# Cutting table with automatic end cutter

**Who and why**
- Workshops that cut carpet, wadding and foam from the roll. Today one person walks a powered knife across the goods by hand; we want that person free.

**What it must do**
- One press of a button cuts across the goods and brings the cutter back.
- Goods: carpet, wadding and foam, up to 50 mm thick and 850 mm wide.
- Cross-cut speed 450 mm/s, against a cutting force of about 30 N.
- A clean edge on the goods that stay on the table.
- Sharpening without taking the blade off.

**What it must fit**
- Existing lay-out tables with tops 1,200 mm wide and 850 mm high, on floors up to 8 mm out of level.
- At least 1.1 m of supported goods behind the cut.
- Floor space 1.6 m along the cut by 1.5 m.
- Rolls are carried over the table: nothing, cables included, more than 300 mm above the top.
- 230 V single-phase, at most 400 W.

**Loads and mass**
- 1,000 N anywhere on the top.
- At most 100 kg in all.

**Safety**
- No finger can touch a live part (IP2X).
- An emergency stop, a broken stop wire or loss of mains stops the travel. Only a new start command brings it back.
- A hand lying on the goods in the cutter's path is stopped before it meets the edge.

**Environment**
- Dry workshop, 10 to 35 °C, with much lint.

**Volume and cost**
- 300 a year.
- Unit cost up to €2,400; tooling up to €20,000 in all.

---

**What one cut asks for**

The knife must cross 850 mm of goods with 30 N against it, at 450 mm/s. Goods must lie clear of the blade at the start and be cut through at the end, so the stroke has to be longer than the goods are wide. Starting loads the guide more than cutting does, because the head stands high above the rail.

**A round knife, and how large**

A straight reciprocating knife would clear thick foam, but each upstroke lifts loose wadding. A round blade presses the goods down, so I take a 110 mm disc, its rim 5 mm below the table top. Its axis is then 50 mm above the top.

A motor on the blade's own axis, 86 mm across, would leave 50 - 43 = 7 mm for the goods. So the motor stands across the axis and drives through a worm. The wheel needs a 38 mm bore; with a 6 mm wall the gear case has a radius of 25 mm and leaves 25 mm for firm goods.

Firm goods of 50 mm would need a blade radius of 50 + 5 + 25 = 80 mm. For the same rim force that is 45% more torque, hence a larger wheel and case. I keep the small head, slope the case's underside so that it squeezes wadding, and put the shortfall on firm goods to the buyer.

The 150 W motor gives 0.45 N·m × 5 × 0.8 = 1.8 N·m at 560 rpm, or 1.8 / 0.055 = 33 N at the rim. It leans 30 degrees back, away from the cut.

**Carrying the head through its own cut**

The head needs current and support, yet it takes about 255 of the 300 mm above the top itself, and a carriage 98 mm high has no room over it. It is therefore carried from below, by a steel standard that passes through the cut behind the blade. The standard's neck follows the rim at 1 mm. Its nose is 0.4 mm thick and lies within the blade's 1.2 mm; the rest lies on the offcut's side, so the kept goods aren't pushed aside. It is milled from 42CrMo4.

The foot under it lifts the overhanging goods onto a carbide tip, which a 0.4 mm spring leaf presses against the blade. A small emery wheel in the guard is pushed onto the bevel by finger. A sheet shoe slides down the guard to the goods and is clamped by a thumb screw. Left bare, the front of the rim could be touched from the offcut's side, so a flat 2 mm steel cover closes it from just above the standard's neck, over the top and down to the guard's lower end. It is screwed to the guard and rises with it for thick goods.

**A guide that lives in lint**

A profiled ball rail needs an oil film, which collects lint. Instead, four sealed grooved rollers run dry on two hardened 8 mm shafts, held in the edges of an aluminium guide. Felt wipers go ahead of them. The lower rollers sit in eccentric bushes that take up the play.

If the belt's full 130 N peak accelerates the head, about 0.2 m above the belt, two opposite rollers see 130 × 0.2 / 0.078 = 330 N each.

The guide is screwed to a 67 × 42 mm channel, which three brackets hold to the table frame. The drive end, about 4.9 kg, hangs 279 mm beyond the last bracket, and the carriage can run 148 mm past it: (48 N × 279 mm + 50 N × 148 mm) / 6,200 mm³ = 3 MPa.

**Pulling the carriage**

A motor on the carriage would add almost 4 kg to about 5 kg of moving mass. A belt leaves it on the frame. The belt runs on edge inside the channel, under a cover, and a bent steel finger reaches over the guide to it. The gearmotor hangs upright below the rail, which keeps the drive end only about 110 mm beyond the table's side.

A 60 W capacitor motor gives 0.42 N·m × 6 × 0.81 / 0.0191 m = 107 N. At 225 rpm and 120 mm a turn that is 450 mm/s. Cutting takes 30 N; the rest is for wipers, brushes and starting.

A servo would place the carriage exactly, but the cut only needs two ends, and the cost aim decides against it. Two proximity switches and a power-off brake do the job. The switches trip 60 mm before the rubber buffers. I expect an overrun of 40 to 60 mm, so the longest just reaches them.

**Mains to a moving head**

A mast with a hanging cable breaks the 300 mm limit. A cable chain needs room for its loop, just where offcuts fall. Three copper strips fit in a PVC carrier, only 13 mm high, under the beam. They lie 9 mm up slots 4.8 mm wide, and spring-loaded brushes take the current; earth has two. A sheathed lead then climbs inside the post, through the foot and up a covered groove in the standard.

The control box hangs on the table's side. Both stops lie in series in the 24 V feed of every relay and of the contactor, so they work without the controller. A mode switch lets the blade run alone for sharpening.

**The table**

Two 30 mm plywood panels meet over a cross bearer. The top frame is 40 × 40 × 6 angle, the legs 75 × 45 × 2 tube. With 4 mm walls the tubes would weigh about 23 kg more and the whole about 115 kg, over the limit. Each leg bolts beside a short hanger, through welded sleeves that keep the M10 bolts from crushing the tube.

**Processes for 300 a year**

- Guard, fan, grille and grip are sintered from nylon powder. Four injection moulds would use up the tooling money.
- Beam, guide, conductor carrier and grip saddle are extruded, since their sections are constant.
- Housing covers, rim cover, brackets and the box are laser-cut and mostly folded; the corners of covers and box close to a seam.
- Carriage plate, clamp, foot and gear case are milled from 6061. The four roller holes are reamed in one set-up, which keeps the axes parallel.
- Motor housings, rotating shafts and bushes are turned, with bearing seats and spigots in one chucking where they must run true.

Motors, worm wheel, bearings, rollers, belt, pulley, switches, contactor and supply are bought.

**Assembly and service**

The frame is welded, painted and bolted, and the panels go on. The carriage runs onto the rail from one end before the stops close it. The belt's ends are clamped to the finger on the bench; the loop is laid in from above and a jack screw tightens it. The rail is then screwed to its brackets, whose slots let it move 2 mm up or down. The head follows: its post slides in a clamp until the foot lies 1 mm under the table top. The control box goes on last.

For a blade change, two screws free the rim cover; then a 4 mm key holds the spindle while a 13 mm spanner turns the nut.

**Against the brief**

- One-press cut and return: to be tested.
- Thickness 50 mm: missed for firm goods, which pass up to 25 mm. Is that enough for the buyer? If not, the head must be redrawn round a blade of at least 160 mm and with a lower motor: lifted by 25 mm, today's would reach 274 + 25 = 299 mm with its brake, before the case grows. Wadding of 50 mm is squeezed under the case, to be tested. Loose firm foam is held down by a light bar clamped across the table, 80 mm behind its front edge and 17 mm clear of the head, never by a hand beside the blade. The bar is a 30 × 20 × 2 aluminium tube, 1.2 m long, and is packed with the table together with two screw clamps.
- Width 850 mm: met, about 960 mm with the shortest overrun.
- 450 mm/s against 30 N: met by calculation for the travel, with 107 N. Not shown for the blade: its 33 N at the rim is only 9% more than 30 N, and the worm's efficiency of 0.8 is assumed. Its speed in the goods has to be measured; if it sags, the worm gear needs a higher ratio.
- Clean edge and sharpening in place: to be tested.
- Table match: met, 1,200 mm wide and 850 mm high; the feet lower it by 10 mm and raise it by 22 mm.
- Supported goods: met, 1.3 m.
- Floor space: met, about 1.45 × 1.36 m.
- Height above the top: met as drawn, about 255 mm. A blade brake 22 mm high, like the travel motor's, makes it 255 + 22 × cos 30° = 274 mm, to be checked once the brake is chosen.
- 400 W: to be tested. At 60% efficiency, (150 + 60) / 0.6 + 15 = 365 W; the brakes of both motors add 2 × 230 V × 0.05 A = 23 W, which makes 388 W. The running currents leave less room: (1.1 + 0.7) A × 230 V = 414 VA for the motors alone. Their makers must state the true input before release; if the total is over 400 W, a more efficient travel motor is needed.
- 1,000 N: to be tested. The worst place is the middle of the front edge, which lies about 67 mm in front of the angle's upright leg. People may sit there or on any other edge, where the angle sees almost as much, and steelwork is sized for 1.5 times such a load. At a bolt hole, a front angle of 4 mm alone would see 1.5 × 215 = 323 MPa of its 235, rail weight included. The 6 mm angles have a section modulus of 2,050 mm³ there instead of 1,380, which leaves 323 × 1,380 / 2,050 = 217 MPa; the panel takes a share that isn't counted.
- 100 kg: to be weighed. It is about 92 kg as drawn, by estimate, with plywood of 570 kg/m³. Bar, clamps and blade brake add perhaps 3 kg: 95 kg. Birch plywood, at 680 kg/m³, would add 5 kg more and reach the limit, so the panels are of a lighter wood.
- IP2X: met; the test finger stays 6 mm from the copper. A thin wire could still reach it, so the socket needs a residual-current breaker.
- Stops and restart: met by the circuit; stopping distance to be tested.
- Hand in the path: missed while the shoe is left raised; set down to the goods, it should hold a hand off, to be tested. Where the goods enter, the rim stays bare from the cover down to the goods, about 21 mm high over 8 mm carpet. On the other side, beside the standard's neck, its front is bare too: the cover ends 55 × sin 20° = 19 mm above the blade's axis, which leaves 19 + 50 - 8 = 61 mm open. The offcut turns out there, so a cover must leave it room at every thickness; it has still to be worked out. The blade coasts after a stop. The shoe must reach over the goods' edge at the start, drop onto it by itself and stay locked at that height until the head is home; one that could climb the goods would climb a hand too. How the shoe drops and locks has still to be worked out. The blade motor needs a spring-applied brake like the travel motor's; its torque, its seat under the fan and its lead are open too.
- Lint, 10 to 35 °C: to be tested.
- Cost: not costed, neither the unit against €2,400 nor the tooling, with its four extrusion dies, against €20,000; both need quotes before release. Printed nylon, the plain capacitor motor and end switches serve it.

The model below doesn't yet have the self-locking shoe, the cover beside the neck and the blade brake, which hold up its release, nor the larger blade, which waits for the buyer's answer. The loose bar and its clamps aren't drawn.

design.py (build123d, millimetres) builds the pieces and their assembly, and ends with product, the parts list, where each made piece names the folder of its shop programs. Its other words: bodies: what moves as one, the first standing still; joins: how the copies of a body hold; joints: a tree, each at 0 in the pose drawn; stops: copies that meet at the end of a range; couples: gears, screws, belts and cables; springs: their two ends; cables: drawn only; order: each copy with the way it comes from, and how far; show: about six seconds of the product at work; carries: the load of its use; yearly: how many are made in a year; spec: the ratings, loads, sizes and flows of such a product; drives: what moves each axis; tools: tool points with their payload. Part 1 of 4:

FILE: design.py
"""Automatic rail end cutter for thick material, on its cutting table.

A belt draws a carriage along a rail under the table's front edge. The carriage holds a 110 mm round knife,
which takes its current from conductors under the rail. X runs along the rail, Y away from it, Z up.
"""
from functools import cache
from math import atan2, cos, degrees, hypot, pi, radians, sin, sqrt, tan
from typing import NamedTuple

from build123d import *


LEFT, RIGHT, FRONT, BACK, DOWN, UP = (-1, 0, 0), (1, 0, 0), (0, -1, 0), (0, 1, 0), (0, 0, -1), (0, 0, 1)
SIDES = (-1, 1)
PITCH = {3: 0.5, 4: 0.7, 5: 0.8, 6: 1, 8: 1.25, 10: 1.5, 12: 1.75}  # ISO 261, coarse
CLEARANCE = {3: 3.4, 4: 4.5, 5: 5.5, 6: 6.6, 8: 9, 10: 11}  # ISO 273, medium
SINK = {3: 6.9, 4: 9.2, 5: 11.4}  # for ISO 10642 heads
DRILL_POINT = 118


class Holes(NamedTuple):
    """Like holes that enter a face at points; out is that face's normal."""
    points: list
    out: tuple
    d: float
    depth: float
    blind: bool = False
    thread: bool = False
    reamed: bool = False
    sink: float = 0
    counterbore: tuple = ()

    @property
    def drill_d(self):
        return round(self.d - PITCH[self.d] + 0.01, 1) if self.thread else self.d

    @property
    def drill_depth(self):
        return self.depth + 2.5 * PITCH[self.d] if self.thread and self.blind else self.depth


class Sheet(NamedTuple):
    """A folded piece. Its base lies on plane, within box (x0, y0, x1, y1); a flange is side: (height, from, to), downward if negative."""
    plane: Plane
    t: float
    r: float
    box: tuple
    flanges: dict

    @property
    def flat(self):
        """The base as far as it stays flat."""
        return tuple(edge + way * (self.r + self.t) * (side in self.flanges) for edge, way, side in zip(self.box, (1, 1, -1, -1), ("-x", "-y", "+x", "+y")))

    def span(self, side):
        """Where the bend of that side begins and ends."""
        x0, y0, x1, y1 = self.flat
        whole = (y0, y1) if "x" in side else (x0, x1)
        return tuple(w if given is None else given for w, given in zip(whole, (*self.flanges[side][1:], None, None)))

    def ears(self, side):
        """How far that flange reaches past each end of its bend, to close a corner to a seam."""
        neighbours = ("-y", "+y") if "x" in side else ("-x", "+x")
        return [(self.r - 0.1) * (neighbour in self.flanges and reach in self.flat) for neighbour, reach in zip(neighbours, self.span(side))]


class Bevel(NamedTuple):
    """A slope round the blade's axis, between two angles. Its foot lies at radius r and y = tip, and it rises to y = top."""
    r: float
    tip: float
    top: float
    slope: float
    angles: tuple


def tapped(points, out, m, depth, blind=True):
    return Holes(points, out, m, depth, blind=blind, thread=True)


def cleared(points, out, m, depth, **more):
    return Holes(points, out, CLEARANCE[m], depth, **more)


def onto(holes, level):
    """The points of these holes, moved along their axis to that coordinate."""
    return [tuple(level if o else v for v, o in zip(p, holes.out)) for p in holes.points]


def polar(r, angle):
    return r * cos(radians(angle)), r * sin(radians(angle))


# ---- Table
TABLE_W, PANEL_D, TOP_T, BAND_T, SEAM_EDGE = 1200, 650, 30, 2, 1.5
TABLE_H = 850
UNDER_TOP = TABLE_H - TOP_T
ANGLE, ANGLE_T, ANGLE_ROOT = 40, 6, 6  # top frame, hot-rolled
FRAME_W, FRAME_Y = 1060, 70  # inside the angles
FRAME_D = 2 * (PANEL_D - FRAME_Y)
TUBE_W, TUBE_D, TUBE_T, TUBE_R = 45, 75, 2, 4
HANGER_Z, LEG_TOP, STRETCHER_TOP = 535, 770, 190
SOLE_Z, SOLE_T, FOOT_M = 30, 12, 12
HANGER_X, LEG_X = (FRAME_W - TUBE_W) / 2, (FRAME_W - 3 * TUBE_W) / 2
LEG_YS = (FRAME_Y + TUBE_D / 2, 2 * PANEL_D - FRAME_Y - TUBE_D / 2)
LEG_BOLT_ZS = (580, 660)
SLEEVE_D, SLEEVE_T = 20, 4
SLEEVE_HOLES = [Holes([(s * TUBE_W / 2, 0, z) for z in LEG_BOLT_ZS], (s, 0, 0), SLEEVE_D + 0.1, TUBE_T, sink=SLEEVE_D + 3) for s in SIDES]  # chamfered for a weld that is dressed flush
SOLE_THREAD = tapped([(0, 0, SOLE_T)], UP, FOOT_M, SOLE_T, blind=False)
TOP_SCREW_OUT, END_SCREW_XS, SIDE_SCREW_YS = 24, (-480, -200, 200, 480), (80, 300, 520)
END_RAIL_SINKS = cleared([(x, TOP_SCREW_OUT, ANGLE_T) for x in END_SCREW_XS], UP, 5, ANGLE_T, sink=10.2)
SIDE_RAIL_SINKS = cleared([(s * y, TOP_SCREW_OUT, ANGLE_T) for y in SIDE_SCREW_YS for s in SIDES], UP, 5, ANGLE_T, sink=10.2)
PANEL_PILOTS = Holes([(x, -FRAME_D / 2 - TOP_SCREW_OUT, 0) for x in END_SCREW_XS]
                     + [(s * (FRAME_W / 2 + TOP_SCREW_OUT), -y, 0) for y in SIDE_SCREW_YS for s in SIDES], DOWN, 3.5, 23, blind=True)

# ---- Rail: heights count from the guide's centre
RAIL_Z = 778
GUIDE_L, GUIDE_T, GUIDE_FACE, GUIDE_Y = 1190, 18, 36, -16
GUIDE_SCREWS, GUIDE_PITCH = 24, 50
SHAFT_D, SHAFT_Z, SHAFT_WRAP, SHAFT_LIP, SHAFT_GRIP = 8, 21, 1.2, 5.4, 0.03
BEAM_L, BEAM_W, BEAM_H, BEAM_WALL, BEAM_FLOOR, BEAM_TOP = 1400, 67, 42, 8, 5, 8  # section
BEAM_FRONT = GUIDE_Y + GUIDE_T / 2
BEAM_BACK, BEAM_UNDER = BEAM_FRONT + BEAM_W, BEAM_TOP - BEAM_H
FLOOR_Z, WALL_YS = BEAM_UNDER + BEAM_FLOOR, (BEAM_FRONT + BEAM_WALL / 2, BEAM_BACK - BEAM_WALL / 2)
GUIDE_HOLES = cleared([((k - (GUIDE_SCREWS - 1) / 2) * GUIDE_PITCH, GUIDE_Y - GUIDE_T / 2, 0) for k in range(GUIDE_SCREWS)], FRONT, 6, GUIDE_T, counterbore=(11, 6))
BRACKET_XS, BRACKET_W, BRACKET_T = (-380, 0, 380), 80, 4
BRACKET_SLOT_X, BRACKET_SLOT_Z, BRACKET_PLAY = 22, 19, 2
BRACKET_ZS = (-30, UNDER_TOP - RAIL_Z - ANGLE_T - ANGLE_ROOT - BRACKET_PLAY)  # at its highest it stays under the angle's root radius
BRACKET_HOLES = cleared([(s * 25, BEAM_BACK + BRACKET_T, -10) for s in SIDES], BACK, 6, BRACKET_T)
END_RAIL_BOLTS = cleared([(x + s * BRACKET_SLOT_X, ANGLE_T, UNDER_TOP - RAIL_Z - BRACKET_SLOT_Z) for x in BRACKET_XS for s in SIDES], BACK, 6, ANGLE_T)
STOP_W, STOP_D, STOP_H, STOP_Z = 14, 30, 56, -3  # a stop also shuts the guide's shafts in
STOP_X = (GUIDE_L + STOP_W) / 2
STOP_HOLES = cleared([(0, BEAM_FRONT - STOP_D, s * 6) for s in SIDES], FRONT, 5, STOP_D, counterbore=(9, 8))
BUFFER_D, BUFFER_L, BUFFER_Z = 10, 10, 14.5
BUFFER_THREADS = tapped([(-STOP_W / 2, -31, s * BUFFER_Z) for s in SIDES], LEFT, 4, 8)
LINT_L, LINT_W, LINT_T = 1216, 50, 2
SENSOR_X, SENSOR_Z, SENSOR_TIP, SENSOR_D, SENSOR_L = 500, 22, 9, 8, 30  # set by its nuts 1.2 mm from the finger
SENSOR_BRACKET = Sheet(Plane.XY.offset(BEAM_TOP + LINT_T), 2, 2, (-17, 24, 17, 63), {"-y": (21,)})
SENSOR_SCREWS = cleared([(s * 10, WALL_YS[1], BEAM_TOP + LINT_T + SENSOR_BRACKET.t) for s in SIDES], UP, 4, SENSOR_BRACKET.t)
SENSOR_HOLE = Holes([(0, SENSOR_BRACKET.box[1], SENSOR_Z)], FRONT, 8.3, SENSOR_BRACKET.t)
LINT_SCREWS = cleared([(x, WALL_YS[1], BEAM_TOP + LINT_T) for x in (-330, -110, 110, 330)], UP, 4, LINT_T)
LINT_HOLES = LINT_SCREWS._replace(points=LINT_SCREWS.points + [(s * SENSOR_X + x, y, BEAM_TOP + LINT_T) for s in SIDES for x, y, _ in SENSOR_SCREWS.points])

# Conductor rail: earth, neutral and live, and a duct for the cables of the travel motor and the far end switch
CARRIER_XS, CARRIER_WEB, CARRIER_T, CARRIER_H, CARRIER_YS = (-555, 625), 3, 2, 13, (2.5, 51.3)
DUCT_FRONT, DUCT_YS, DUCT_Z, CABLE_CLAMP_X = 37.7, (41.2, 47), BEAM_UNDER - (CARRIER_H + CARRIER_WEB - CARRIER_T) / 2, -563
CONDUCTOR_YS, CONDUCTOR_W, CONDUCTOR_T = (8, 19, 30), 25.4 / 4, 0.8  # the section of a 1/4 inch tab to IEC 61210
CONDUCTOR_XS, CONDUCTOR_POCKET = (CARRIER_XS[0] + 5, CARRIER_XS[1] + 9), (6.8, 1.1)
CONDUCTOR_MOUTH, CARRIER_GROOVE = 4.8, (2.4, 7)  # the test finger of IEC 61032 enters a mouth by 3 and stays 6 from the copper
CONDUCTOR_PITCH, CONDUCTOR_Z = CONDUCTOR_YS[1] - CONDUCTOR_YS[0], BEAM_UNDER - CARRIER_WEB - CONDUCTOR_T
RECEPTACLE, RECEPTACLE_X = (20, 9, 4.6), CARRIER_XS[1] + 1
CARRIER_HOLES = cleared([(-540 + 225 * k, y, BEAM_UNDER - CARRIER_WEB) for k in range(6) for y in WALL_YS], DOWN, 4, CARRIER_WEB)
DUCT_OUTLET = Holes([(572, CARRIER_YS[1], DUCT_Z)], BACK, 7, CARRIER_T)  # for the far end switch's cable
CLAMP_SCREW = cleared([(CABLE_CLAMP_X, WALL_YS[1], BEAM_UNDER - CARRIER_WEB)], DOWN, 4, CARRIER_WEB)

# Belt drive: HTD 5M, 15 wide
BELT_Z, BELT_W, BELT_T, BELT_PITCH = -12, 15, 1.7, 5
PULLEY_Y, PULLEY_TEETH, PULLEY_D, PULLEY_FLANGE, PULLEY_W, FLANGE_T = 28, 24, 37, 42, 17, 1.5
BELT_IN = PULLEY_Y - PULLEY_D / 2  # toothed face of the front run
PULLEY_SCREW_ZS = (BELT_Z - 5.5, BELT_Z + 1.5)

# Drive end: x counts from the pulley. Gearmotor of frame 90, type 5GU: bolt circle 104, shaft 15, key 5
DRIVE_X, HOUSING_T, DRIVE_PLATE_T = -659, 1.5, 10
DRIVE_W, DRIVE_FRONT, DRIVE_TOP, DRIVE_H = 98, -38.5, 18, 64
GEARHEAD, GEARHEAD_H, MOTOR_FLANGE_H, TRAVEL_MOTOR_D, TRAVEL_MOTOR_H = 90, 44, 8, 80, 94
BRAKE_COVER_H, NAMEPLATE = 22, (46, 40, 0.5)
OUTPUT_OFFSET, OUTPUT_D, OUTPUT_L, OUTPUT_BOSS, OUTPUT_KEY, OUTPUT_KEY_L, GEARHEAD_PCD = 18, 15, 38, 34, 5, 14, 104
GEARHEAD_Y, GEARHEAD_Z = PULLEY_Y - OUTPUT_OFFSET, BEAM_UNDER - DRIVE_PLATE_T
OUTPUT_KEY_AT = Pos(3 - OUTPUT_D / 2, 0, BELT_Z - 2) * Rot(0, 0, 180)
GEARHEAD_THREADS = tapped([(x, GEARHEAD_Y + y, GEARHEAD_Z) for x, y in (polar(GEARHEAD_PCD / 2, a) for a in (45, 135, 225, 315))], DOWN, 6, DRIVE_PLATE_T, blind=False)
DRIVE_PLATE_SINKS = cleared([(s * 25, y, GEARHEAD_Z) for s in SIDES for y in (WALL_YS[0], WALL_YS[1] - 1)], DOWN, 4, DRIVE_PLATE_T, counterbore=(7.5, 4.5))
DRIVE_PLATE_THREADS = tapped([(HOUSING_T - DRIVE_W / 2, GEARHEAD_Y + s * 22, BEAM_UNDER - DRIVE_PLATE_T / 2) for s in SIDES], LEFT, 4, 8)
DRIVE_COVER = Sheet(Plane((0, 0, DRIVE_TOP), RIGHT, DOWN), HOUSING_T, HOUSING_T, (-DRIVE_W / 2, -BEAM_BACK - HOUSING_T, DRIVE_W / 2, -DRIVE_FRONT),
                    {"-x": (DRIVE_H,), "-y": (DRIVE_H,), "+y": (DRIVE_H,), "+x": (DRIVE_H, 1 - BEAM_FRONT)})
DRIVE_COVER_END = cleared(onto(DRIVE_PLATE_THREADS, -DRIVE_W / 2), LEFT, 4, HOUSING_T)
DRIVE_COVER_REAR = cleared([(s * 28, BEAM_BACK + HOUSING_T, -4) for s in SIDES], BACK, 4, HOUSING_T)

# Return end: x counts from the end of the beam
RETURN_X, RETURN_XS, RETURN_FRONT, RETURN_TOP, RETURN_H, TRAY_T = BEAM_L / 2, (-90, 42), -34, 12, 63, 2
TRAY_Z, RETURN_BACK = RETURN_TOP - RETURN_H, BEAM_BACK + TRAY_T + HOUSING_T
RETURN_COVER = Sheet(Plane((0, 0, RETURN_TOP), RIGHT, DOWN), HOUSING_T, HOUSING_T, (RETURN_XS[0], -RETURN_BACK, RETURN_XS[1], -RETURN_FRONT),
                     {"+x": (RETURN_H,), "+y": (RETURN_H,), "-y": (26,), "-x": (RETURN_H, 1 - BEAM_FRONT)})
TRAY = Sheet(Plane.XY.offset(TRAY_Z), TRAY_T, TRAY_T, (RETURN_XS[0] + 2, RETURN_FRONT + 2, RETURN_XS[1] - 2, BEAM_BACK + TRAY_T),
             {"+y": (58, RETURN_XS[0] + 7), "-x": (13, None, CARRIER_YS[0] - 1)})  # it shuts the housing behind, and beside the carrier
RETURN_SCREW_XS = (-65, -15)
RETURN_COVER_HOLES = cleared([(x, RETURN_BACK, -4) for x in RETURN_SCREW_XS], BACK, 4, HOUSING_T + TRAY_T)
TRAY_HOLES = cleared([(x, BEAM_BACK + TRAY_T, -24) for x in RETURN_SCREW_XS], BACK, 5, TRAY_T)
TRAY_GLANDS = Holes([(x, -20, TRAY_Z) for x in (-26, -6)], DOWN, 12.3, TRAY_T)
STRIP_X, STRIP_Y, STRIP_W, STRIP_H = 31, 1, 16, 14  # terminal strip
STRIP_WAYS, STRIP_PITCH, STRIP_FLANGE, STRIP_SEAT = 8, 6, 7, 4
STRIP_L = STRIP_WAYS * STRIP_PITCH
STRIP_HOLES = cleared([(STRIP_X, STRIP_Y + s * (STRIP_L + STRIP_FLANGE) / 2, TRAY_Z + TRAY_T) for s in SIDES], UP, 3, TRAY_T)
STUD_D, STUD_L = 4, 10  # flush-headed earth studs
TRAY_STUD, COVER_STUD = Holes([(-50, -20, TRAY_Z)], DOWN, STUD_D, TRAY_T), Holes([(RETURN_XS[0], -20, -10)], LEFT, STUD_D, HOUSING_T)
RAIL_EARTH = tapped([(RETURN_X - 16, BEAM_FRONT, -22)], FRONT, 4, BEAM_WALL, blind=False)
IDLER_X, SLIDE_T, SLIDE_W, SLIDE_PLAY, JACK_T, JACK_PLATE = -55, 6, 44, 6, 4, (BEAM_W - 0.4, 24)
SLIDE = Sheet(Plane.XY.offset(FLOOR_Z), SLIDE_T, SLIDE_T, (-100, PULLEY_Y - SLIDE_W / 2, -14, PULLEY_Y + SLIDE_W / 2), {"+x": (30,)})
SLIDE_SLOTS = cleared([(-85, PULLEY_Y + s * 9, FLOOR_Z + SLIDE_T) for s in SIDES], UP, 4, SLIDE_T)
SLIDE_WASHER = (4.3, 12, 1.6)  # DIN 7349
SLIDE_PIN_THREAD = tapped([(IDLER_X, PULLEY_Y, FLOOR_Z + SLIDE_T)], UP, 5, SLIDE_T, blind=False)
SLIDE_JACK_THREAD = tapped([(SLIDE.box[2], PULLEY_Y, BELT_Z)], RIGHT, 6, SLIDE_T, blind=False)
JACK_HOLE = cleared([(JACK_T, PULLEY_Y, BELT_Z)], RIGHT, 6, JACK_T)
JACK_PLATE_HOLES = cleared([(JACK_T, y - s * 0.5, BELT_Z) for s, y in zip(SIDES, WALL_YS)], RIGHT, 4, JACK_T)
B608, B6000, B6001 = (8, 22, 7, 12.5), (10, 26, 8, 15.1), (12, 28, 8, 17.1)  # ISO 15: bore, outside, width; inner ring's outside
IDLER_SEAT, TIGHT = -6.5, 0.01  # a seat of M7 is so much under its bearing
SEAT_608, SEAT_6000 = (B608[1] - TIGHT) / 2, (B6000[1] - TIGHT) / 2
IDLER_OUTSIDE = [(PULLEY_FLANGE / 2, -PULLEY_W / 2 - FLANGE_T, 0.3), (PULLEY_FLANGE / 2, -PULLEY_W / 2), (PULLEY_D / 2, -PULLEY_W / 2),
                 (PULLEY_D / 2, PULLEY_W / 2), (PULLEY_FLANGE / 2, PULLEY_W / 2), (PULLEY_FLANGE / 2, PULLEY_W / 2 + FLANGE_T, 0.3)]
IDLER_TOP = IDLER_SEAT + 2 * B608[2]
IDLER_INSIDE = [(SEAT_608, -PULLEY_W / 2 - FLANGE_T, 0.5), (SEAT_608, IDLER_TOP), (9.5, IDLER_TOP), (9.5, PULLEY_W / 2 + FLANGE_T)]
IDLER_PIN_OUTSIDE = [(6, FLOOR_Z + SLIDE_T - BELT_Z), (6, IDLER_SEAT, 0.3), (B608[0] / 2, IDLER_SEAT), (B608[0] / 2, IDLER_TOP - 0.3, 0.3)]
IDLER_PIN_BORE = 5.1

OUTPUT_HOLE = Holes([(DRIVE_X, PULLEY_Y, BEAM_UNDER)], DOWN, 22, BEAM_FLOOR)
BEAM_HOLES = [
    tapped(onto(GUIDE_HOLES, BEAM_FRONT), FRONT, 6, BEAM_WALL, blind=False),
    tapped([(s * STOP_X, BEAM_FRONT, STOP_Z + z) for s in SIDES for _, _, z in STOP_HOLES.points], FRONT, 5, BEAM_WALL, blind=False),
    tapped([(x0 + x, BEAM_BACK, z) for x0 in BRACKET_XS for x, _, z in BRACKET_HOLES.points], BACK, 6, BEAM_WALL, blind=False),
    tapped([(RETURN_X + x, BEAM_BACK, z) for x, _, z in TRAY_HOLES.points], BACK, 5, BEAM_WALL, blind=False),
    tapped([(x0 + x, BEAM_BACK, z) for x0, holes in ((DRIVE_X, DRIVE_COVER_REAR), (RETURN_X, RETURN_COVER_HOLES)) for x, _, z in holes.points], BACK, 4, BEAM_WALL, blind=False),
    tapped(onto(LINT_HOLES, BEAM_TOP), UP, 4, 8),
    tapped(onto(CARRIER_HOLES, BEAM_UNDER) + onto(CLAMP_SCREW, BEAM_UNDER) + [(DRIVE_X + x, y, BEAM_UNDER) for x, y, _ in DRIVE_PLATE_SINKS.points], DOWN, 4, 12),
    tapped([(RETURN_X + x, y, BEAM_UNDER) for x, y, _ in SLIDE_SLOTS.points], DOWN, 4, BEAM_FLOOR, blind=False),
    OUTPUT_HOLE, RAIL_EARTH,
    tapped(onto(JACK_PLATE_HOLES, RETURN_X), RIGHT, 4, 10),
]

# ---- Carriage: x counts from its middle
CARRIAGE_X = 17
PLATE_W, PLATE_T, PLATE_BACK, PLATE_ZS, PLATE_R = 104, 8, -27, (-49, 49), 6
PLATE_FRONT = PLATE_BACK - PLATE_T
ROLLER_X, ROLLER_D, ROLLER_W, ROLLER_BORE, ROLLER_ROOT, ROLLER_RING = 39, 24, 11, 6, 22, 10.5  # track roller SG20
ROLLER_Z = SHAFT_Z + (SHAFT_D + ROLLER_ROOT) / 2
ROLLER_PLACES = [(sx * ROLLER_X, sz * ROLLER_Z) for sz in (1, -1) for sx in SIDES]
BUSH_D, BUSH_PLAY, BUSH_FLANGE, BUSH_NOSE, ECCENTRIC = 9, 0.04, 13, 9, 0.5
BUSH_H = GUIDE_Y - ROLLER_W / 2 - PLATE_BACK
BUSH_OUTSIDE = [((BUSH_D - BUSH_PLAY) / 2, 0.4 - PLATE_T, 0.3), ((BUSH_D - BUSH_PLAY) / 2, 0), (BUSH_FLANGE / 2, 0), (BUSH_FLANGE / 2, BUSH_H - 1), (BUSH_NOSE / 2, BUSH_H - 1), (BUSH_NOSE / 2, BUSH_H)]
PIN_HEAD, PIN_HEAD_H, PIN_SLOT, PIN_SLOT_DEPTH, PIN_SHANK, PIN_L = 10, 2.5, 1.5, 1.2, 20, 34
PIN_D, PIN_RELIEF = ROLLER_BORE - 0.02, 4.6
PIN_OUTSIDE = [(PIN_D / 2, -PIN_L, 0.6), (PIN_D / 2, -PIN_SHANK - 2), (PIN_RELIEF / 2, -PIN_SHANK - 2), (PIN_RELIEF / 2, -PIN_SHANK), (PIN_D / 2, -PIN_SHANK),
               (PIN_D / 2, 0), (PIN_HEAD / 2, 0), (PIN_HEAD / 2, PIN_HEAD_H, 0.4)]
FELT_T, WIPER_T, WIPER_H, WIPER_BACK, WIPER_GAP, WIPER_SPACER = 3, 2, 62, -9, 1, 5
WIPER_THREADS = [tapped([(s * PLATE_W / 2, PLATE_BACK - PLATE_T / 2, z) for z in (-26, 26)], (s, 0, 0), 3, 8) for s in SIDES]
TRAVEL = GUIDE_L / 2 - BUFFER_L - PLATE_W / 2 - FELT_T - WIPER_T  # to each side of the middle
FINGER_W, FINGER_LEG_W, FINGER_T, FINGER_Z = 52, 64, 4, 30  # its leg keeps an end switch covered all the way to the buffer
CLAMP_T, CLAMP_H, CLAMP_CHANNEL, CLAMP_GROOVES, CLAMP_GROOVE, CLAMP_GROOVE_L, CLAMP_GROOVE_DEPTH = 5, 31, 17.5, 10, 3, 14, 2.2
FINGER = Sheet(Plane.XY.offset(FINGER_Z), FINGER_T, FINGER_T, (-FINGER_W / 2, PLATE_BACK, FINGER_W / 2, BELT_IN - BELT_T),
               {"-y": (PLATE_ZS[1] - FINGER_Z,), "+y": (BELT_Z - CLAMP_H / 2 - FINGER_Z - FINGER_T, -FINGER_LEG_W / 2, FINGER_LEG_W / 2)})
FINGER_THREADS = tapped([(s * 19, PLATE_BACK, 44) for s in SIDES], FRONT, 4, FINGER_T, blind=False)
CLAMP_HOLES = cleared([(sx * 17.5, BELT_IN + CLAMP_T, BELT_Z + sz * 11.5) for sx in SIDES for sz in SIDES], BACK, 3, CLAMP_T + BELT_T)
CLAMP_THREADS = tapped(onto(CLAMP_HOLES, BELT_IN - BELT_T), BACK, 3, FINGER_T, blind=False)
POST_W, POST_D, POST_T, POST_R, POST_ZS, POST_CAP = 30, 15, 1.5, 2, (-140, 52), (36, 21, 28)
POST_Y = PLATE_FRONT - POST_D / 2
SADDLE_W, SADDLE_D, SADDLE_ZS, SADDLE_GAP, SADDLE_CHANNEL = 56, 21, (-41, 29), 0.5, POST_W + 0.4
SADDLE_HOLES = cleared([(s * 21.5, PLATE_FRONT - SADDLE_D, z) for s in SIDES for z in (-31, 19)], FRONT, 5, SADDLE_D, counterbore=(9, 8.5))
COLLECTOR_W, COLLECTOR_H, COLLECTOR_BACK, COLLECTOR_R = 32, 37, 36, 3
BRUSH_D, BRUSH_L, BRUSH_SPRING, BRUSH_SPRING_FREE, BRUSH_X = 4, 24, 15, 26, 10
BRUSH_COIL = (3.9, 0.4, 20)  # outside, wire, coils: 2.9 N, and 1.8 N after 4 mm of wear
BRUSH_PLACES = [*((s * BRUSH_X, CONDUCTOR_YS[0]) for s in SIDES), *((0, y) for y in CONDUCTOR_YS[1:])]  # the earth has two brushes
BRUSH_FLOOR = CONDUCTOR_Z - BRUSH_L - BRUSH_SPRING
GALLERY_Z = PLATE_ZS[0] - COLLECTOR_H + 4.5
COLLECTOR_SCREWS = cleared([(s * 10, PLATE_BACK - PLATE_T / 2, PLATE_ZS[0] - COLLECTOR_H) for s in SIDES], DOWN, 4, COLLECTOR_H)
BRUSH_POCKETS = Holes([(x, y, PLATE_ZS[0]) for x, y in BRUSH_PLACES], UP, BRUSH_D + 0.2, PLATE_ZS[0] - BRUSH_FLOOR)
PIGTAIL_HOLES = Holes(onto(BRUSH_POCKETS, BRUSH_FLOOR), UP, 2.5, BRUSH_FLOOR - GALLERY_Z)
GALLERIES = [Holes([(0, PLATE_FRONT, GALLERY_Z)], FRONT, 6, CONDUCTOR_YS[-1] + 2 - PLATE_FRONT, blind=True),
             Holes([(COLLECTOR_W / 2, CONDUCTOR_YS[0], GALLERY_Z)], RIGHT, 5.5, COLLECTOR_W)]
PLATE_HOLES = [
    Holes([(x + ECCENTRIC * (z < 0), PLATE_FRONT, z) for x, z in ROLLER_PLACES], FRONT, BUSH_D, PLATE_T, reamed=True),
    tapped(onto(SADDLE_HOLES, PLATE_FRONT), FRONT, 5, PLATE_T, blind=False),
    cleared(onto(FINGER_THREADS, PLATE_FRONT), FRONT, 4, PLATE_T),
    tapped(onto(COLLECTOR_SCREWS, PLATE_ZS[0]), DOWN, 4, 9),
    *WIPER_THREADS,
]
POST_SCREWS = cleared([(s * 8.5, PLATE_FRONT - POST_D, POST_ZS[1] - 10) for s in SIDES], FRONT, 4, POST_T)
POST_LEAD_HOLE = Holes([(0, PLATE_FRONT, GALLERY_Z)], BACK, 18, POST_T)  # the brushes' plug passes its bush
HEAD_PLUG, HEAD_PLUG_AT, HEAD_PLUG_PITCH = (13, 7, 25), (-5.5, POST_Y, -127), 3  # under the post's cap

# ---- Knife: x and z count from the blade's centre
BLADE_D, BLADE_T, BLADE_FRONT, BLADE_BEVEL, BLADE_BORE, BLADE_FLATS = 110, 1.2, -11, 12, 12, 10
BLADE_AHEAD, BLADE_Z, BLADE_BACK = 13, 900, BLADE_FRONT + BLADE_T
STANDARD_T, STANDARD_BACK, STANDARD_HUB, STANDARD_NOSE, STANDARD_UNDER = 6, -3, 16, 14, -23  # its web, behind the blade and above the goods
STANDARD_FRONT = STANDARD_BACK - STANDARD_T
# The standard's neck follows the blade's rim through the cut, with all its thickness on the offcut's side. Only a ridge at its nose
# stands in the kerf, and slopes back to the cut line for the return
NECK_RS, NECK_START, NECK_TOP, NECK_FRONT, NECK_BACK = (56, 70), 17, 9, -22, -12  # broad enough to take the lead past the blade
NOSE_YS, RIDGE_R, RIDGE_FILLET = (-10.8, -10.4), 61, 3.5
NOSE_BEVEL = Bevel(NECK_RS[0] - 0.15, NOSE_YS[0] + 0.2, NECK_FRONT - 0.05, 49, (-62, 20))  # the flank of an 82 degree cutter
RIDGE_BEVEL = Bevel(RIDGE_R + 0.3, NECK_BACK + 0.1, NOSE_YS[1] + 0.1, 30, (-80, -26))
FOOT_Z, FOOT_TOP, FOOT_PAD_TOP = RAIL_Z + POST_ZS[1] - BLADE_Z, TABLE_H - 1 - BLADE_Z, -57
FOOT_NOSE, FOOT_HEEL, FOOT_PAD_X, FOOT_RAMP = -60, 40, -6, (24, 14)  # ramp: length, slope
# Counter blade: a leaf with a carbide tip. Bent 4 degrees further than it sits, it presses with 5 N over 1.8 mm of spring
COUNTER_T, COUNTER_BEND_X, COUNTER_BEND_R, COUNTER_BEND, COUNTER_FREE = 0.4, -43, 2, 12, 4
COUNTER_TIP, COUNTER_END, COUNTER_TOP, SHEAR_X = (16, 1, 5), -10, FOOT_TOP + 0.5, -22
COUNTER_Y = BLADE_FRONT - COUNTER_TIP[1] - COUNTER_T
COUNTER_OUTLINE = [(FOOT_NOSE + 0.5, -66, 1), (COUNTER_END, -66, 1), (COUNTER_END, COUNTER_TOP), (-34, COUNTER_TOP, 5), (FOOT_NOSE + 0.5, FOOT_TOP - 6.5, 1)]


def foot_back(x):
    """A place on the foot's slanted back, from which the counter blade lifts off at its bend."""
    return x, COUNTER_Y + (COUNTER_BEND_X - x) * tan(radians(COUNTER_BEND))


FOOT_OUTLINE = [(*foot_back(FOOT_NOSE), 0.5), (FOOT_NOSE, -24, 4), (-6, PLATE_FRONT - POST_D, 6), (FOOT_HEEL - 8, PLATE_FRONT - POST_D, 4), (FOOT_HEEL, -30, 6), (FOOT_HEEL, NECK_FRONT),
                (FOOT_PAD_X - 3, NECK_FRONT, 8), (*foot_back(SHEAR_X), 8)]
SPIGOT, SPIGOT_Y = (POST_W - 2 * POST_T - 0.4, POST_D - 2 * POST_T - 0.4, 18), POST_Y - 0.2  # its screws draw it onto the post's front wall
FOOT_SCREW_Z, LEAD_D, LEAD_HOLE = -64, 4, 8  # the head's lead is a sheathed FEP cable, 3 G 0.5
FOOT_THREADS = tapped([(x, NECK_FRONT, FOOT_SCREW_Z) for x in (0, 34)], BACK, 5, 10.5)
COUNTER_THREADS = tapped([(*foot_back(x), -62) for x in (-55.5, -48.5)], (*polar(1, 90 - COUNTER_BEND), 0), 3, 7)
FOOT_HOLES = [
    FOOT_THREADS, COUNTER_THREADS,
    Holes([(BLADE_AHEAD, NECK_FRONT, FOOT_SCREW_Z)], BACK, LEAD_HOLE, NECK_FRONT - POST_Y + 1, blind=True, sink=LEAD_HOLE + 2),
    Holes([(BLADE_AHEAD, POST_Y, FOOT_Z - SPIGOT[2])], DOWN, LEAD_HOLE, SPIGOT[2] + FOOT_SCREW_Z - FOOT_Z + 1, blind=True, sink=LEAD_HOLE + 1),
    tapped([(BLADE_AHEAD + x, SPIGOT_Y - SPIGOT[1] / 2, RAIL_Z + z - BLADE_Z) for x, _, z in POST_SCREWS.points], FRONT, 4, SPIGOT[1], blind=False),
]

# ---- Head: the knife's axes, leant toward the grip
LEAN = 30


def upright(x, z):
    """A place on the leaning head, in the knife's upright axes."""
    return x * cos(radians(LEAN)) + z * sin(radians(LEAN)), z * cos(radians(LEAN)) - x * sin(radians(LEAN))


# Worm gear 5 : 1, module 1.5, right-handed, cut to suit a stock wheel
WORM_STARTS, WHEEL_TEETH, WORM_LEAD, BACKLASH = 4, 20, 20, 0.2
WORM_OFFSET, WORM_Y = 25, 17
WHEEL_PITCH_D = WHEEL_TEETH * WORM_LEAD / WORM_STARTS / pi
WORM_D, WORM_ROOT, WORM_L, WORM_HUB, WORM_BORE, WORM_PIN_Z = 21, 14.2, 24, 14, 10, 28
WORM_FLANK, WORM_GROOVE_TIP, TIP_PLAY = 21, 1.2, 0.4
WHEEL_D, WHEEL_W, WHEEL_HUB, WHEEL_KEY = 36.5, 10, 14.6, (3, 10)

CASE_BACK, CASE_TOP, CASE_R, CASE_LEAD = 37, 56, 25, -49
CASE_OUTLINE = [(CASE_LEAD, CASE_TOP, 3), (CASE_LEAD, -CASE_R, 18), (CASE_R * tan(radians(30)), -CASE_R, CASE_R), (35, 10.6, 16), (7, CASE_TOP, 3)]
SEAL = (12, 22, 5)  # DIN 3760
FRONT_BEARING_Y, REAR_BEARING_Y, WHEEL_BORE = STANDARD_BACK + SEAL[2], 26.5, 38
WORM_BORE_D, WORM_BORE_Z, THRUST_Z = 23, -16, 38
STANDARD_THREADS = tapped([(x, STANDARD_BACK, z) for x, z in (polar(24, a) for a in (10, 57, 104))], FRONT, 4, 12)
GUARD_LIFT = 22  # degrees: on its other pair of holes the guard stands 50 mm above the table, for the thickest goods
GUARD_PLACES = [polar(42, 162 + k * GUARD_LIFT) for k in range(3)]
GUARD_THREADS = tapped([(x, STANDARD_BACK, z) for x, z in GUARD_PLACES[:2]], FRONT, 4, 10)
COVER_THREADS = tapped([(x, CASE_BACK, z) for x, z in (polar(21.8, a) for a in (45, 135, 225, 315))], BACK, 3, 7)
BELL_SCREWS = [(sx * 19.5, sy * 15.5) for sx in SIDES for sy in SIDES]  # a driver passes beside the rotor
BELL_THREADS = tapped([(x - WORM_OFFSET, y + WORM_Y, CASE_TOP) for x, y in BELL_SCREWS], UP, 4, 11)
NIPPLE_THREAD = tapped([(-WORM_OFFSET, CASE_BACK, 22)], BACK, 6, CASE_BACK - WORM_Y - WORM_BORE_D / 2 + 1, blind=False)  # 10 g of synthetic gear grease, NLGI 00
# The lead lies in a groove in the standard's back, with solid steel between it and the blade. Its angles: out of the foot, into the neck, up into the web
LEAD_R, LEAD_ANGLES, LEAD_BEND, LEAD_Z, LEAD_ASIDE = 65.5, (-78.5, -71, -4), 15, 36, 2
LEAD_GROOVE, LEAD_SLOT, LEAD_FLOORS = 5, 6, (NECK_BACK - 4.2, STANDARD_BACK - 4.6)
LEAD_PATH = [polar(LEAD_R, LEAD_ANGLES[2]), polar(LEAD_R / cos(radians(9)), LEAD_ANGLES[2] + 9), upright(0, LEAD_Z)]
LEAD_COVER_T, LEAD_COVER_R, LEAD_COVER_XS = 0.8, 1.2, (58.5, 65)  # xs: where it steps up from neck to web
LEAD_COVER_STEP = STANDARD_UNDER - LEAD_COVER_R - LEAD_COVER_T
LEAD_COVER_UPPER = [(LEAD_COVER_XS[0], STANDARD_UNDER), (LEAD_COVER_XS[1], STANDARD_UNDER), (LEAD_COVER_XS[1], -21), (69, -10, 10), (69, 6, 10), (36, 28, 1), (36, 9, 1), (LEAD_COVER_XS[0], -8, 8)]
LEAD_COVER_THREAD = tapped([(48, STANDARD_BACK, 6)], BACK, 3, STANDARD_T, blind=False)
CASE_LEAD_HOLES = [Holes([(0, STANDARD_BACK, LEAD_Z)], FRONT, LEAD_HOLE + 1, WORM_Y + LEAD_ASIDE + 1 - STANDARD_BACK, blind=True, sink=16),
                   Holes([(0, WORM_Y + LEAD_ASIDE, CASE_TOP)], UP, LEAD_HOLE, CASE_TOP + 1 - LEAD_Z, blind=True)]
CASE_HOLES = [STANDARD_THREADS, GUARD_THREADS, COVER_THREADS, BELL_THREADS, NIPPLE_THREAD, *CASE_LEAD_HOLES]
STANDARD_TOP = CASE_TOP - 2
STANDARD_SINKS = cleared([(x, STANDARD_FRONT, z) for x, z in (upright(x, z) for x, _, z in STANDARD_THREADS.points)], FRONT, 4, STANDARD_T, sink=SINK[4])
STANDARD_FOOT_HOLES = cleared(onto(FOOT_THREADS, NECK_BACK), BACK, 5, NECK_BACK - NECK_FRONT)

# Blade spindle, along its own z, which is the machine's y
NUT_D, NUT_FLANGE, NUT_H, NUT_M, NUT_PITCH, NUT_RELIEF = 23, 5, 11, 8, 1, 6.6
NUT_AF, SPINDLE_SOCKET = 13, (4.05, 5)  # a 4 mm key to ISO 2936 in the socket holds the spindle against the nut's spanner
CIRCLIP, CIRCLIP_GROOVE, CIRCLIP_Y = (9.6, 13.2, 1), 1.1, REAR_BEARING_Y + B6000[2]  # DIN 471
SPINDLE_END, SPINDLE_FLANGE, SPINDLE_PILOT = CIRCLIP_Y + 3, 26, BLADE_FRONT - 0.8
SPINDLE_NOSE = BLADE_FRONT - NUT_H - 1
SPINDLE_OUTSIDE = [(NUT_M / 2, SPINDLE_NOSE, 0.7), (NUT_M / 2, SPINDLE_PILOT - 2), (NUT_RELIEF / 2, SPINDLE_PILOT - 2), (NUT_RELIEF / 2, SPINDLE_PILOT), (BLADE_BORE / 2 - 0.1, SPINDLE_PILOT, 0.3), (BLADE_BORE / 2 - 0.1, BLADE_BACK),
                   (SPINDLE_FLANGE / 2, BLADE_BACK, 0.3), (SPINDLE_FLANGE / 2, STANDARD_BACK - 2, 0.5), (SEAL[0] / 2, STANDARD_BACK - 2), (SEAL[0] / 2, FRONT_BEARING_Y, 0.3),
                   (B6000[0] / 2, FRONT_BEARING_Y), (B6000[0] / 2, CIRCLIP_Y), (CIRCLIP[0] / 2, CIRCLIP_Y), (CIRCLIP[0] / 2, CIRCLIP_Y + CIRCLIP_GROOVE), (B6000[0] / 2, CIRCLIP_Y + CIRCLIP_GROOVE), (B6000[0] / 2, SPINDLE_END, 0.4)]
SOCKET_PILOT = Holes([(0, 0, SPINDLE_NOSE)], DOWN, SPINDLE_SOCKET[0] + 0.05, SPINDLE_SOCKET[1] + 1.5, blind=True)
NUT_OUTSIDE = [(NUT_D / 2, 0, 0.3), (NUT_D / 2, NUT_FLANGE, 0.5), (7.6, NUT_FLANGE), (7.6, NUT_H, 1)]
NUT_INSIDE = [(6.5, 0), (6.5, 1.2), (NUT_M / 2, 1.2), (NUT_M / 2, NUT_H)]
WHEEL_OUTSIDE = [(WHEEL_HUB / 2, FRONT_BEARING_Y + B6000[2], 0.3), (WHEEL_HUB / 2, WORM_Y - WHEEL_W / 2), (WHEEL_D / 2, WORM_Y - WHEEL_W / 2), (WHEEL_D / 2, WORM_Y + WHEEL_W / 2),
                 (WHEEL_HUB / 2, WORM_Y + WHEEL_W / 2), (WHEEL_HUB / 2, REAR_BEARING_Y, 0.3)]
WHEEL_FIT, WHEEL_KEYWAY, KEY_SUNK = B6000[0] + 0.02, B6000[0] / 2 + 1.4, 0.6  # keyways to DIN 6885
GEAR_COVER_T, GEAR_COVER_RING, GEAR_COVER_SPIGOT = 4, (35, 1.5, 33), WHEEL_BORE / 2 - 0.02  # O-ring: bore, cord, place
RING_GROOVE_R = WHEEL_BORE / 2 - 1.2
GEAR_COVER_OUTSIDE = [(GEAR_COVER_SPIGOT, REAR_BEARING_Y, 0.5), (GEAR_COVER_SPIGOT, GEAR_COVER_RING[2] - 1), (RING_GROOVE_R, GEAR_COVER_RING[2] - 1), (RING_GROOVE_R, GEAR_COVER_RING[2] + 1), (GEAR_COVER_SPIGOT, GEAR_COVER_RING[2] + 1),
                      (GEAR_COVER_SPIGOT, CASE_BACK), (CASE_R, CASE_BACK), (CASE_R, CASE_BACK + GEAR_COVER_T, 0.5)]
GEAR_COVER_INSIDE = [(B6000[1] / 2, REAR_BEARING_Y, 0.5), (B6000[1] / 2, REAR_BEARING_Y + B6000[2] + 0.1), (10, REAR_BEARING_Y + B6000[2] + 0.1), (10, CASE_BACK + 2), (0, CASE_BACK + 2)]
GEAR_COVER_HOLES = cleared([(x, -z, CASE_BACK + GEAR_COVER_T) for x, _, z in COVER_THREADS.points], UP, 3, GEAR_COVER_T)

# Blade motor, along the worm: heights count from the blade's centre
SHELL_D, SHELL_ZS, SHELL_BORE, STATOR_D, STATOR_ZS, STATOR_BORE, WINDING_D, WINDING_H = 86, (66, 165), 65, 76, (92, 142), 42, 59, 11
ROTOR_D, ROTOR_BORE, ROTOR_SHAFT_D = 41.4, 15, 17
STATOR_GROOVE = (4, 2.5)  # width, depth: it takes the leads along the stack to the grip
SHELL_LEDGE, WINDING_ROOM = 80, 74.5  # under its ledge the shell is thick, for the end bell's screws
SHELL_SCREW_R, SHIELD_SCREW_Z = 36.5, 160.5  # the shell is screwed on at each end, so that no screw passes through the stator's yoke
BELL_FLOOR, BELL_RIM, BELL_POCKET, SHIELD_UNDER, SHIELD_TOP, SHIELD_BOSS, TOP_BEARING_Z = 62, 76, 60, 157, 168, 174, 163
BELL_OUTSIDE = [(B6001[1] / 2 - 0.02, THRUST_Z + B6001[2], 0.5), (B6001[1] / 2 - 0.02, CASE_TOP), (30, CASE_TOP), (SHELL_D / 2, SHELL_ZS[0] - 2), (SHELL_D / 2, SHELL_ZS[0]),
                (SHELL_BORE / 2 - 0.03, SHELL_ZS[0]), (SHELL_BORE / 2 - 0.03, BELL_RIM, 0.4)]
BELL_INSIDE = [(11.5, THRUST_Z + B6001[2]), (11.5, BELL_FLOOR), (BELL_POCKET / 2, BELL_FLOOR), (BELL_POCKET / 2, BELL_RIM, 0.4)]
SHELL_THREADS = tapped([(0, s * SHELL_SCREW_R, SHELL_ZS[0]) for s in SIDES], DOWN, 4, 10)
BELL_SINKS = cleared(onto(SHELL_THREADS, CASE_TOP), DOWN, 4, SHELL_ZS[0] - CASE_TOP, counterbore=(8, 7))
BELL_EARTH_Y, BELL_LEAD_HOLE = 25, 7
BELL_EARTH = tapped([(0, BELL_EARTH_Y, BELL_FLOOR)], UP, 4, BELL_FLOOR - CASE_TOP, blind=False)
BELL_HOLES = [cleared([(x, y, BELL_FLOOR) for x, y in BELL_SCREWS], UP, 4, BELL_FLOOR - CASE_TOP), Holes([(WORM_OFFSET, LEAD_ASIDE, BELL_FLOOR)], UP, BELL_LEAD_HOLE, BELL_FLOOR - CASE_TOP), BELL_EARTH]
STATOR_SEAT = STATOR_D - 0.1  # shrunk on; 0.03 is left when the motor is 80 K warmer
SHELL_OUTSIDE = [(SHELL_D / 2, SHELL_ZS[0], 0.5), (SHELL_D / 2, SHELL_ZS[1], 0.5)]
SHELL_INSIDE = [(SHELL_BORE / 2, SHELL_ZS[0], 0.5), (SHELL_BORE / 2, SHELL_LEDGE, 0.5), (WINDING_ROOM / 2, SHELL_LEDGE), (WINDING_ROOM / 2, STATOR_ZS[0]),
                (STATOR_SEAT / 2, STATOR_ZS[0]), (STATOR_SEAT / 2, SHELL_ZS[1], 0.5)]
SHIELD_OUTSIDE = [(STATOR_SEAT / 2 - 0.03, SHIELD_UNDER, 0.4), (STATOR_SEAT / 2 - 0.03, SHELL_ZS[1]), (SHELL_D / 2, SHELL_ZS[1]), (SHELL_D / 2, SHIELD_TOP, 2), (15, SHIELD_TOP), (15, SHIELD_BOSS, 1)]
SHIELD_INSIDE = [(SEAT_608, SHIELD_UNDER, 0.5), (SEAT_608, TOP_BEARING_Z + B608[2]), (9, TOP_BEARING_Z + B608[2]), (9, SHIELD_BOSS)]
SHIELD_THREADS = [tapped([(0, s * SHIELD_OUTSIDE[0][0], SHIELD_SCREW_Z)], (0, s, 0), 3, 6.5) for s in SIDES]
SHELL_SINKS = [cleared([(0, s * SHELL_D / 2, SHIELD_SCREW_Z)], (0, s, 0), 3, (SHELL_D - STATOR_D) / 2 + 1, sink=SINK[3]) for s in SIDES]  # under the cap's skirt
CAP_D, CAP_T, CAP_R, CAP_RIM, CAP_HOLE, CAP_SCREW_R, SPACER_H = 92, 1.2, 7, 153, 34, 28, 30
CAP_UNDER = SHIELD_TOP + SPACER_H
SPACER_THREADS = tapped([(s * CAP_SCREW_R, 0, SHIELD_TOP) for s in SIDES], UP, 3, 7)
CAP_HOLES = cleared(onto(SPACER_THREADS, CAP_UNDER + CAP_T), UP, 3, CAP_T)
FAN_D, FAN_ZS, FAN_BLADES, FAN_HUB, FAN_FLAT, ROTOR_END = 47, (176, 191), 9, 12, 3.2, 196
GRILLE_D, GRILLE_T, GRILLE_EYE, GRILLE_SLOTS, GRILLE_TABS = 40, 2, 9, 12, 4
GRILLE_CLIP_L, GRILLE_CLIP_T, GRILLE_BARB = 7, 1, 0.5
WORM_OUTSIDE = [(WORM_D / 2, -WORM_L / 2), (WORM_D / 2, WORM_L / 2), (WORM_HUB / 2, WORM_L / 2), (WORM_HUB / 2, THRUST_Z, 0.3)]
WORM_PIN_HOLE = Holes([(0, -WORM_HUB / 2, WORM_PIN_Z)], FRONT, 3 - 2 * TIGHT, WORM_HUB, reamed=True)
WORM_SEAT, THRUST_SEAT, ROTOR_SEAT, TOP_SEAT = WORM_BORE - 0.02, B6001[0] + 0.01, ROTOR_BORE + 0.02, B608[0] - 0.01

ROTOR_SHAFT_OUTSIDE = [(WORM_SEAT / 2, -WORM_L / 2, 0.5), (WORM_SEAT / 2, THRUST_Z + 0.3), (THRUST_SEAT / 2, THRUST_Z + 0.3, 0.3), (THRUST_SEAT / 2, THRUST_Z + B6001[2]), (ROTOR_SHAFT_D / 2, THRUST_Z + B6001[2], 0.3),
                       (ROTOR_SHAFT_D / 2, STATOR_ZS[0]), (ROTOR_SEAT / 2, STATOR_ZS[0]), (ROTOR_SEAT / 2, STATOR_ZS[1] + 2, 0.5), (5.8, STATOR_ZS[1] + 2), (5.8, TOP_BEARING_Z - 1, 0.3),
                       (TOP_SEAT / 2, TOP_BEARING_Z - 1), (TOP_SEAT / 2, ROTOR_END, 0.3)]
ROTOR_SHAFT_THREAD = tapped([(0, 0, ROTOR_END)], UP, 3, 8)

# Pistol grip: x counts from the motor's axis
GRIP_X, GRIP_Z, GRIP_FLANGE, GRIP_WALL, GRIP_SLOPE = 53, 105, (7, 38, 54), 2.5, 14
GRIP_ROWS = [(7, 32, -19, 20), (18, 31, -19, 21), (32, 31, -18, 23), (48, 31, -14, 27), (66, 31, -8, 32), (86, 32, -2, 37), (102, 33, 0, 43), (114, 34, 2, 49), (121, 33, 3, 49), (125, 27, 7, 45)]  # along, width, under, top
GRIP_SEAM, GRIP_DIMPLE = (1.2, 0.6), (107, 22, 11, 15.8)  # seam: width, depth; dimple in each cheek of the butt: along, up, diameter, floor
GRIP_CORNER, GRIP_SWITCH, GRIP_SWITCH_PAD, GRIP_LEAD_HOLE = 8, (40, -15), 3, 8
CAN_D, CAN_L = 25, 51  # the motor's capacitor
CAN_AT = Pos(0, 0, -2.3) * Rot(0, 90 - GRIP_SLOPE, 0) * Pos(0, 0, 71)
GRIP_SCREWS = [(GRIP_X, 0, GRIP_Z + s * 21) for s in SIDES]
GRIP_SADDLE_TIP, GRIP_SADDLE_CHEEK, GRIP_SADDLE_NOSE, GRIP_SADDLE_R, GRIP_SADDLE_SCREW = 50, 47, 16, 12, 35  # tip and screw: degrees round the shell
GRIP_SADDLE_HOLES = [cleared([(*polar(GRIP_SADDLE_CHEEK, s * GRIP_SADDLE_SCREW), GRIP_Z)], (*polar(1, s * GRIP_SADDLE_SCREW), 0), 4, GRIP_SADDLE_CHEEK - SHELL_D / 2 + 1) for s in SIDES]
SHELL_HOLES = [*(tapped([(*polar(SHELL_D / 2, s * GRIP_SADDLE_SCREW), GRIP_Z)], (*polar(1, s * GRIP_SADDLE_SCREW), 0), 4, (SHELL_D - STATOR_D) / 2 + 1, blind=False) for s in SIDES),
               Holes([(SHELL_D / 2, 0, GRIP_Z)], RIGHT, GRIP_LEAD_HOLE, (SHELL_D - STATOR_D) / 2 + 1), SHELL_THREADS, *SHELL_SINKS]
GRIP_SADDLE_BORES = [cleared([(SHELL_D / 2 - 1, y, z) for _, y, z in GRIP_SCREWS], LEFT, 4, GRIP_X - SHELL_D / 2 + 1, counterbore=(7.5, 5.5)),
                     Holes([(SHELL_D / 2 - 1, 0, GRIP_Z)], LEFT, GRIP_LEAD_HOLE, GRIP_X - SHELL_D / 2 + 1)]

# Guard and sharpener: angles count from the head's x toward its z
GUARD_RS, GUARD_ANGLES, GUARD_FRONT, GUARD_WEB_R, GUARD_WEB_T = (57, 69), (153, 232), -17, 34, 4
GUARD_WEB_Y = STANDARD_BACK - GUARD_WEB_T
# A shoe slides down the guard's rim to the goods, or to 3 mm above the table; a thumb screw clamps it
SHOE_T, SHOE_YS, SHOE_ANGLES, SHOE_DROP, SHOE_SCREW_ANGLE, SHOE_PEG_ANGLE = 1.5, (GUARD_FRONT, STANDARD_BACK), (183, GUARD_ANGLES[1]), 20, 208, 219
SHOE_SLOT, SHOE_PEG, SHOE_CORNER = (SHOE_SCREW_ANGLE - SHOE_DROP, SHOE_PEG_ANGLE), 3, 3
# The sharpener is pressed from behind, square to the bevel. Its stone runs free and stands aside of the line that it touches,
# so it is spun and rubs across the edge. Lengths count from the bevel
SHARPENER_ANGLE, SHARPENER_R, SHARPENER_ASIDE = 193, 56, 5
SHARPENER_STROKE, SHARPENER_RESERVE = 1.5, 1.5  # to a new blade, and further to follow the wear of blade and stone
STONE_D, STONE_T, STONE_HUB, STONE_FLOOR, STONE_ROOM = 16, 3.5, (3.2, 8, 2), 5.4, 1.2
PLUNGER_D, PLUNGER_FLAT, BUTTON_D, BUTTON_ZS = 6, 2.4, 10, (24.5, 30.5)
SHARPENER_BOSS, SHARPENER_SEAT, SHARPENER_FACE, SHARPENER_PLAY = 15, 15.5, 27, 0.25
SHARPENER_COIL, SHARPENER_SPRING_FREE = (7.8, 0.6, 4), 13.5  # outside, wire, coils: 3.4 N at rest, 4.6 N at the blade
PLUNGER_FLAT_END = SHARPENER_SEAT + SHARPENER_STROKE + SHARPENER_RESERVE + 1
PLUNGER_OUTSIDE = [(PLUNGER_D / 2, STONE_FLOOR, 0.3), (PLUNGER_D / 2, BUTTON_ZS[0]), (BUTTON_D / 2, BUTTON_ZS[0], 0.3), (BUTTON_D / 2, BUTTON_ZS[1], 1)]
PLUNGER_THREAD = tapped([(0, 0, STONE_FLOOR)], DOWN, 3, 7)
GUARD_SINKS = cleared([(x, GUARD_WEB_Y, z) for x, z in GUARD_PLACES], FRONT, 4, GUARD_WEB_T, sink=SINK[4])
# A flat cover before the blade's rim is screwed to the guard and lifts with it
RIM_COVER_T, RIM_COVER_RS, RIM_COVER_ANGLES = 2, (40, 67), (50, GUARD_ANGLES[1])
RIM_COVER_STEPS = ((63, 55.5), (GUARD_ANGLES[0], 59))  # up to these angles it is narrower, to pass the standard's neck when lifted, and the end bell
RIM_COVER_SEATS = Holes([(x, GUARD_FRONT, z) for x, z in (polar(61.5, a) for a in (160, 225))], FRONT, 4, 5.5)  # for inserts
RIM_COVER_HOLES = cleared(onto(RIM_COVER_SEATS, GUARD_FRONT - RIM_COVER_T), FRONT, 3, RIM_COVER_T)

# ---- Control box: x counts from its wall beside the table, y from its middle, z from its top
BOX_X, BOX_Y, BOX_W, BOX_L, BOX_T, LID_LAP, PANEL_LAP = 610, 213, 66, 212, 1.2, 15, 15
BOX_H = 160
BOX = Sheet(Plane((0, 0, 0), BACK, RIGHT), BOX_T, BOX_T, (-BOX_L / 2, -BOX_H, BOX_L / 2, 0), {side: (BOX_W - 2 * BOX_T,) for side in ("-x", "+x", "-y")})
LID = Sheet(Plane((BOX_W, 0, 0), FRONT, LEFT), BOX_T, BOX_T, (-BOX_L / 2 - BOX_T, -BOX_H, BOX_L / 2 + BOX_T, 0), {"-x": (LID_LAP,), "+x": (LID_LAP,)})
PANEL = Sheet(Plane((0, 0, 0), RIGHT, DOWN), BOX_T, BOX_T, (BOX_T, -BOX_L / 2 + 2.6, BOX_W - BOX_T, BOX_L / 2 - 2.6), {"-x": (PANEL_LAP,), "+x": (PANEL_LAP,)})
SWITCH_DEPTH = 14  # to the end of its tags
TAPPING_PILOT, TAPPING_CLEAR = 2.3, 3.2  # ISO 1478, ST2.9
LID_END_HOLES = [Holes([(BOX_W - 9, s * (BOX_L / 2 + BOX_T), z) for z in (-22, -138)], (0, s, 0), TAPPING_CLEAR, BOX_T) for s in SIDES]
LID_FACE_HOLES = Holes([(BOX_W, s * 96, -9) for s in SIDES], RIGHT, TAPPING_CLEAR, BOX_T)
BOX_PANEL_HOLES = Holes([(0, s * 55, -9) for s in SIDES], LEFT, TAPPING_CLEAR, BOX_T)
START_AT, STOP_AT, MAIN_AT, EMERGENCY_AT, LAMP_AT = (16, -83), (41, -76), (13, -9), (17, 36), (25, 80)
PANEL_STUD, LID_STUD = Holes([(50, 50, 0)], UP, STUD_D, BOX_T), Holes([(BOX_W, 40, -145)], RIGHT, STUD_D, BOX_T)
PANEL_HOLES = [PANEL_STUD, Holes([(*p, 0) for p in (START_AT, STOP_AT, EMERGENCY_AT, LAMP_AT)], UP, 16.2, BOX_T), Holes([(*MAIN_AT, 0)], UP, 6.2, BOX_T),
               Holes(onto(BOX_PANEL_HOLES, BOX_T), LEFT, TAPPING_PILOT, BOX_T), Holes(onto(LID_FACE_HOLES, BOX_W - BOX_T), RIGHT, TAPPING_PILOT, BOX_T)]
STRAP_Y, STRAP_W, STRAP_T, STRAP_DROP, STRAP_REACH, STRAP_JAW = 83, 32, 5, 58, 55, 30
KNOB_M, KNOB_L, KNOB_X, PAD_D, PAD_H, PAD_FLOOR = 5, 30, -18, 14, 6, 3
STRAP = Sheet(Plane((0, 0, 0), FRONT, LEFT), STRAP_T, STRAP_T, (-STRAP_W / 2, -STRAP_DROP, STRAP_W / 2, STRAP_T), {"-y": (STRAP_JAW,), "+y": (STRAP_REACH,)})
STRAP_HOLES = cleared([(-STRAP_T, 0, z) for z in (-21, -33)], LEFT, 4, STRAP_T)
STRAP_THREAD = tapped([(KNOB_X, 0, -STRAP_DROP)], DOWN, KNOB_M, STRAP_T, blind=False)
# What the box holds
BOARD_SIZE, BOARD_T, BOARD_AT, BOARD_X, BOARD_EDGE = (100, 100), 1.6, (-50, -100), 8, 4.5
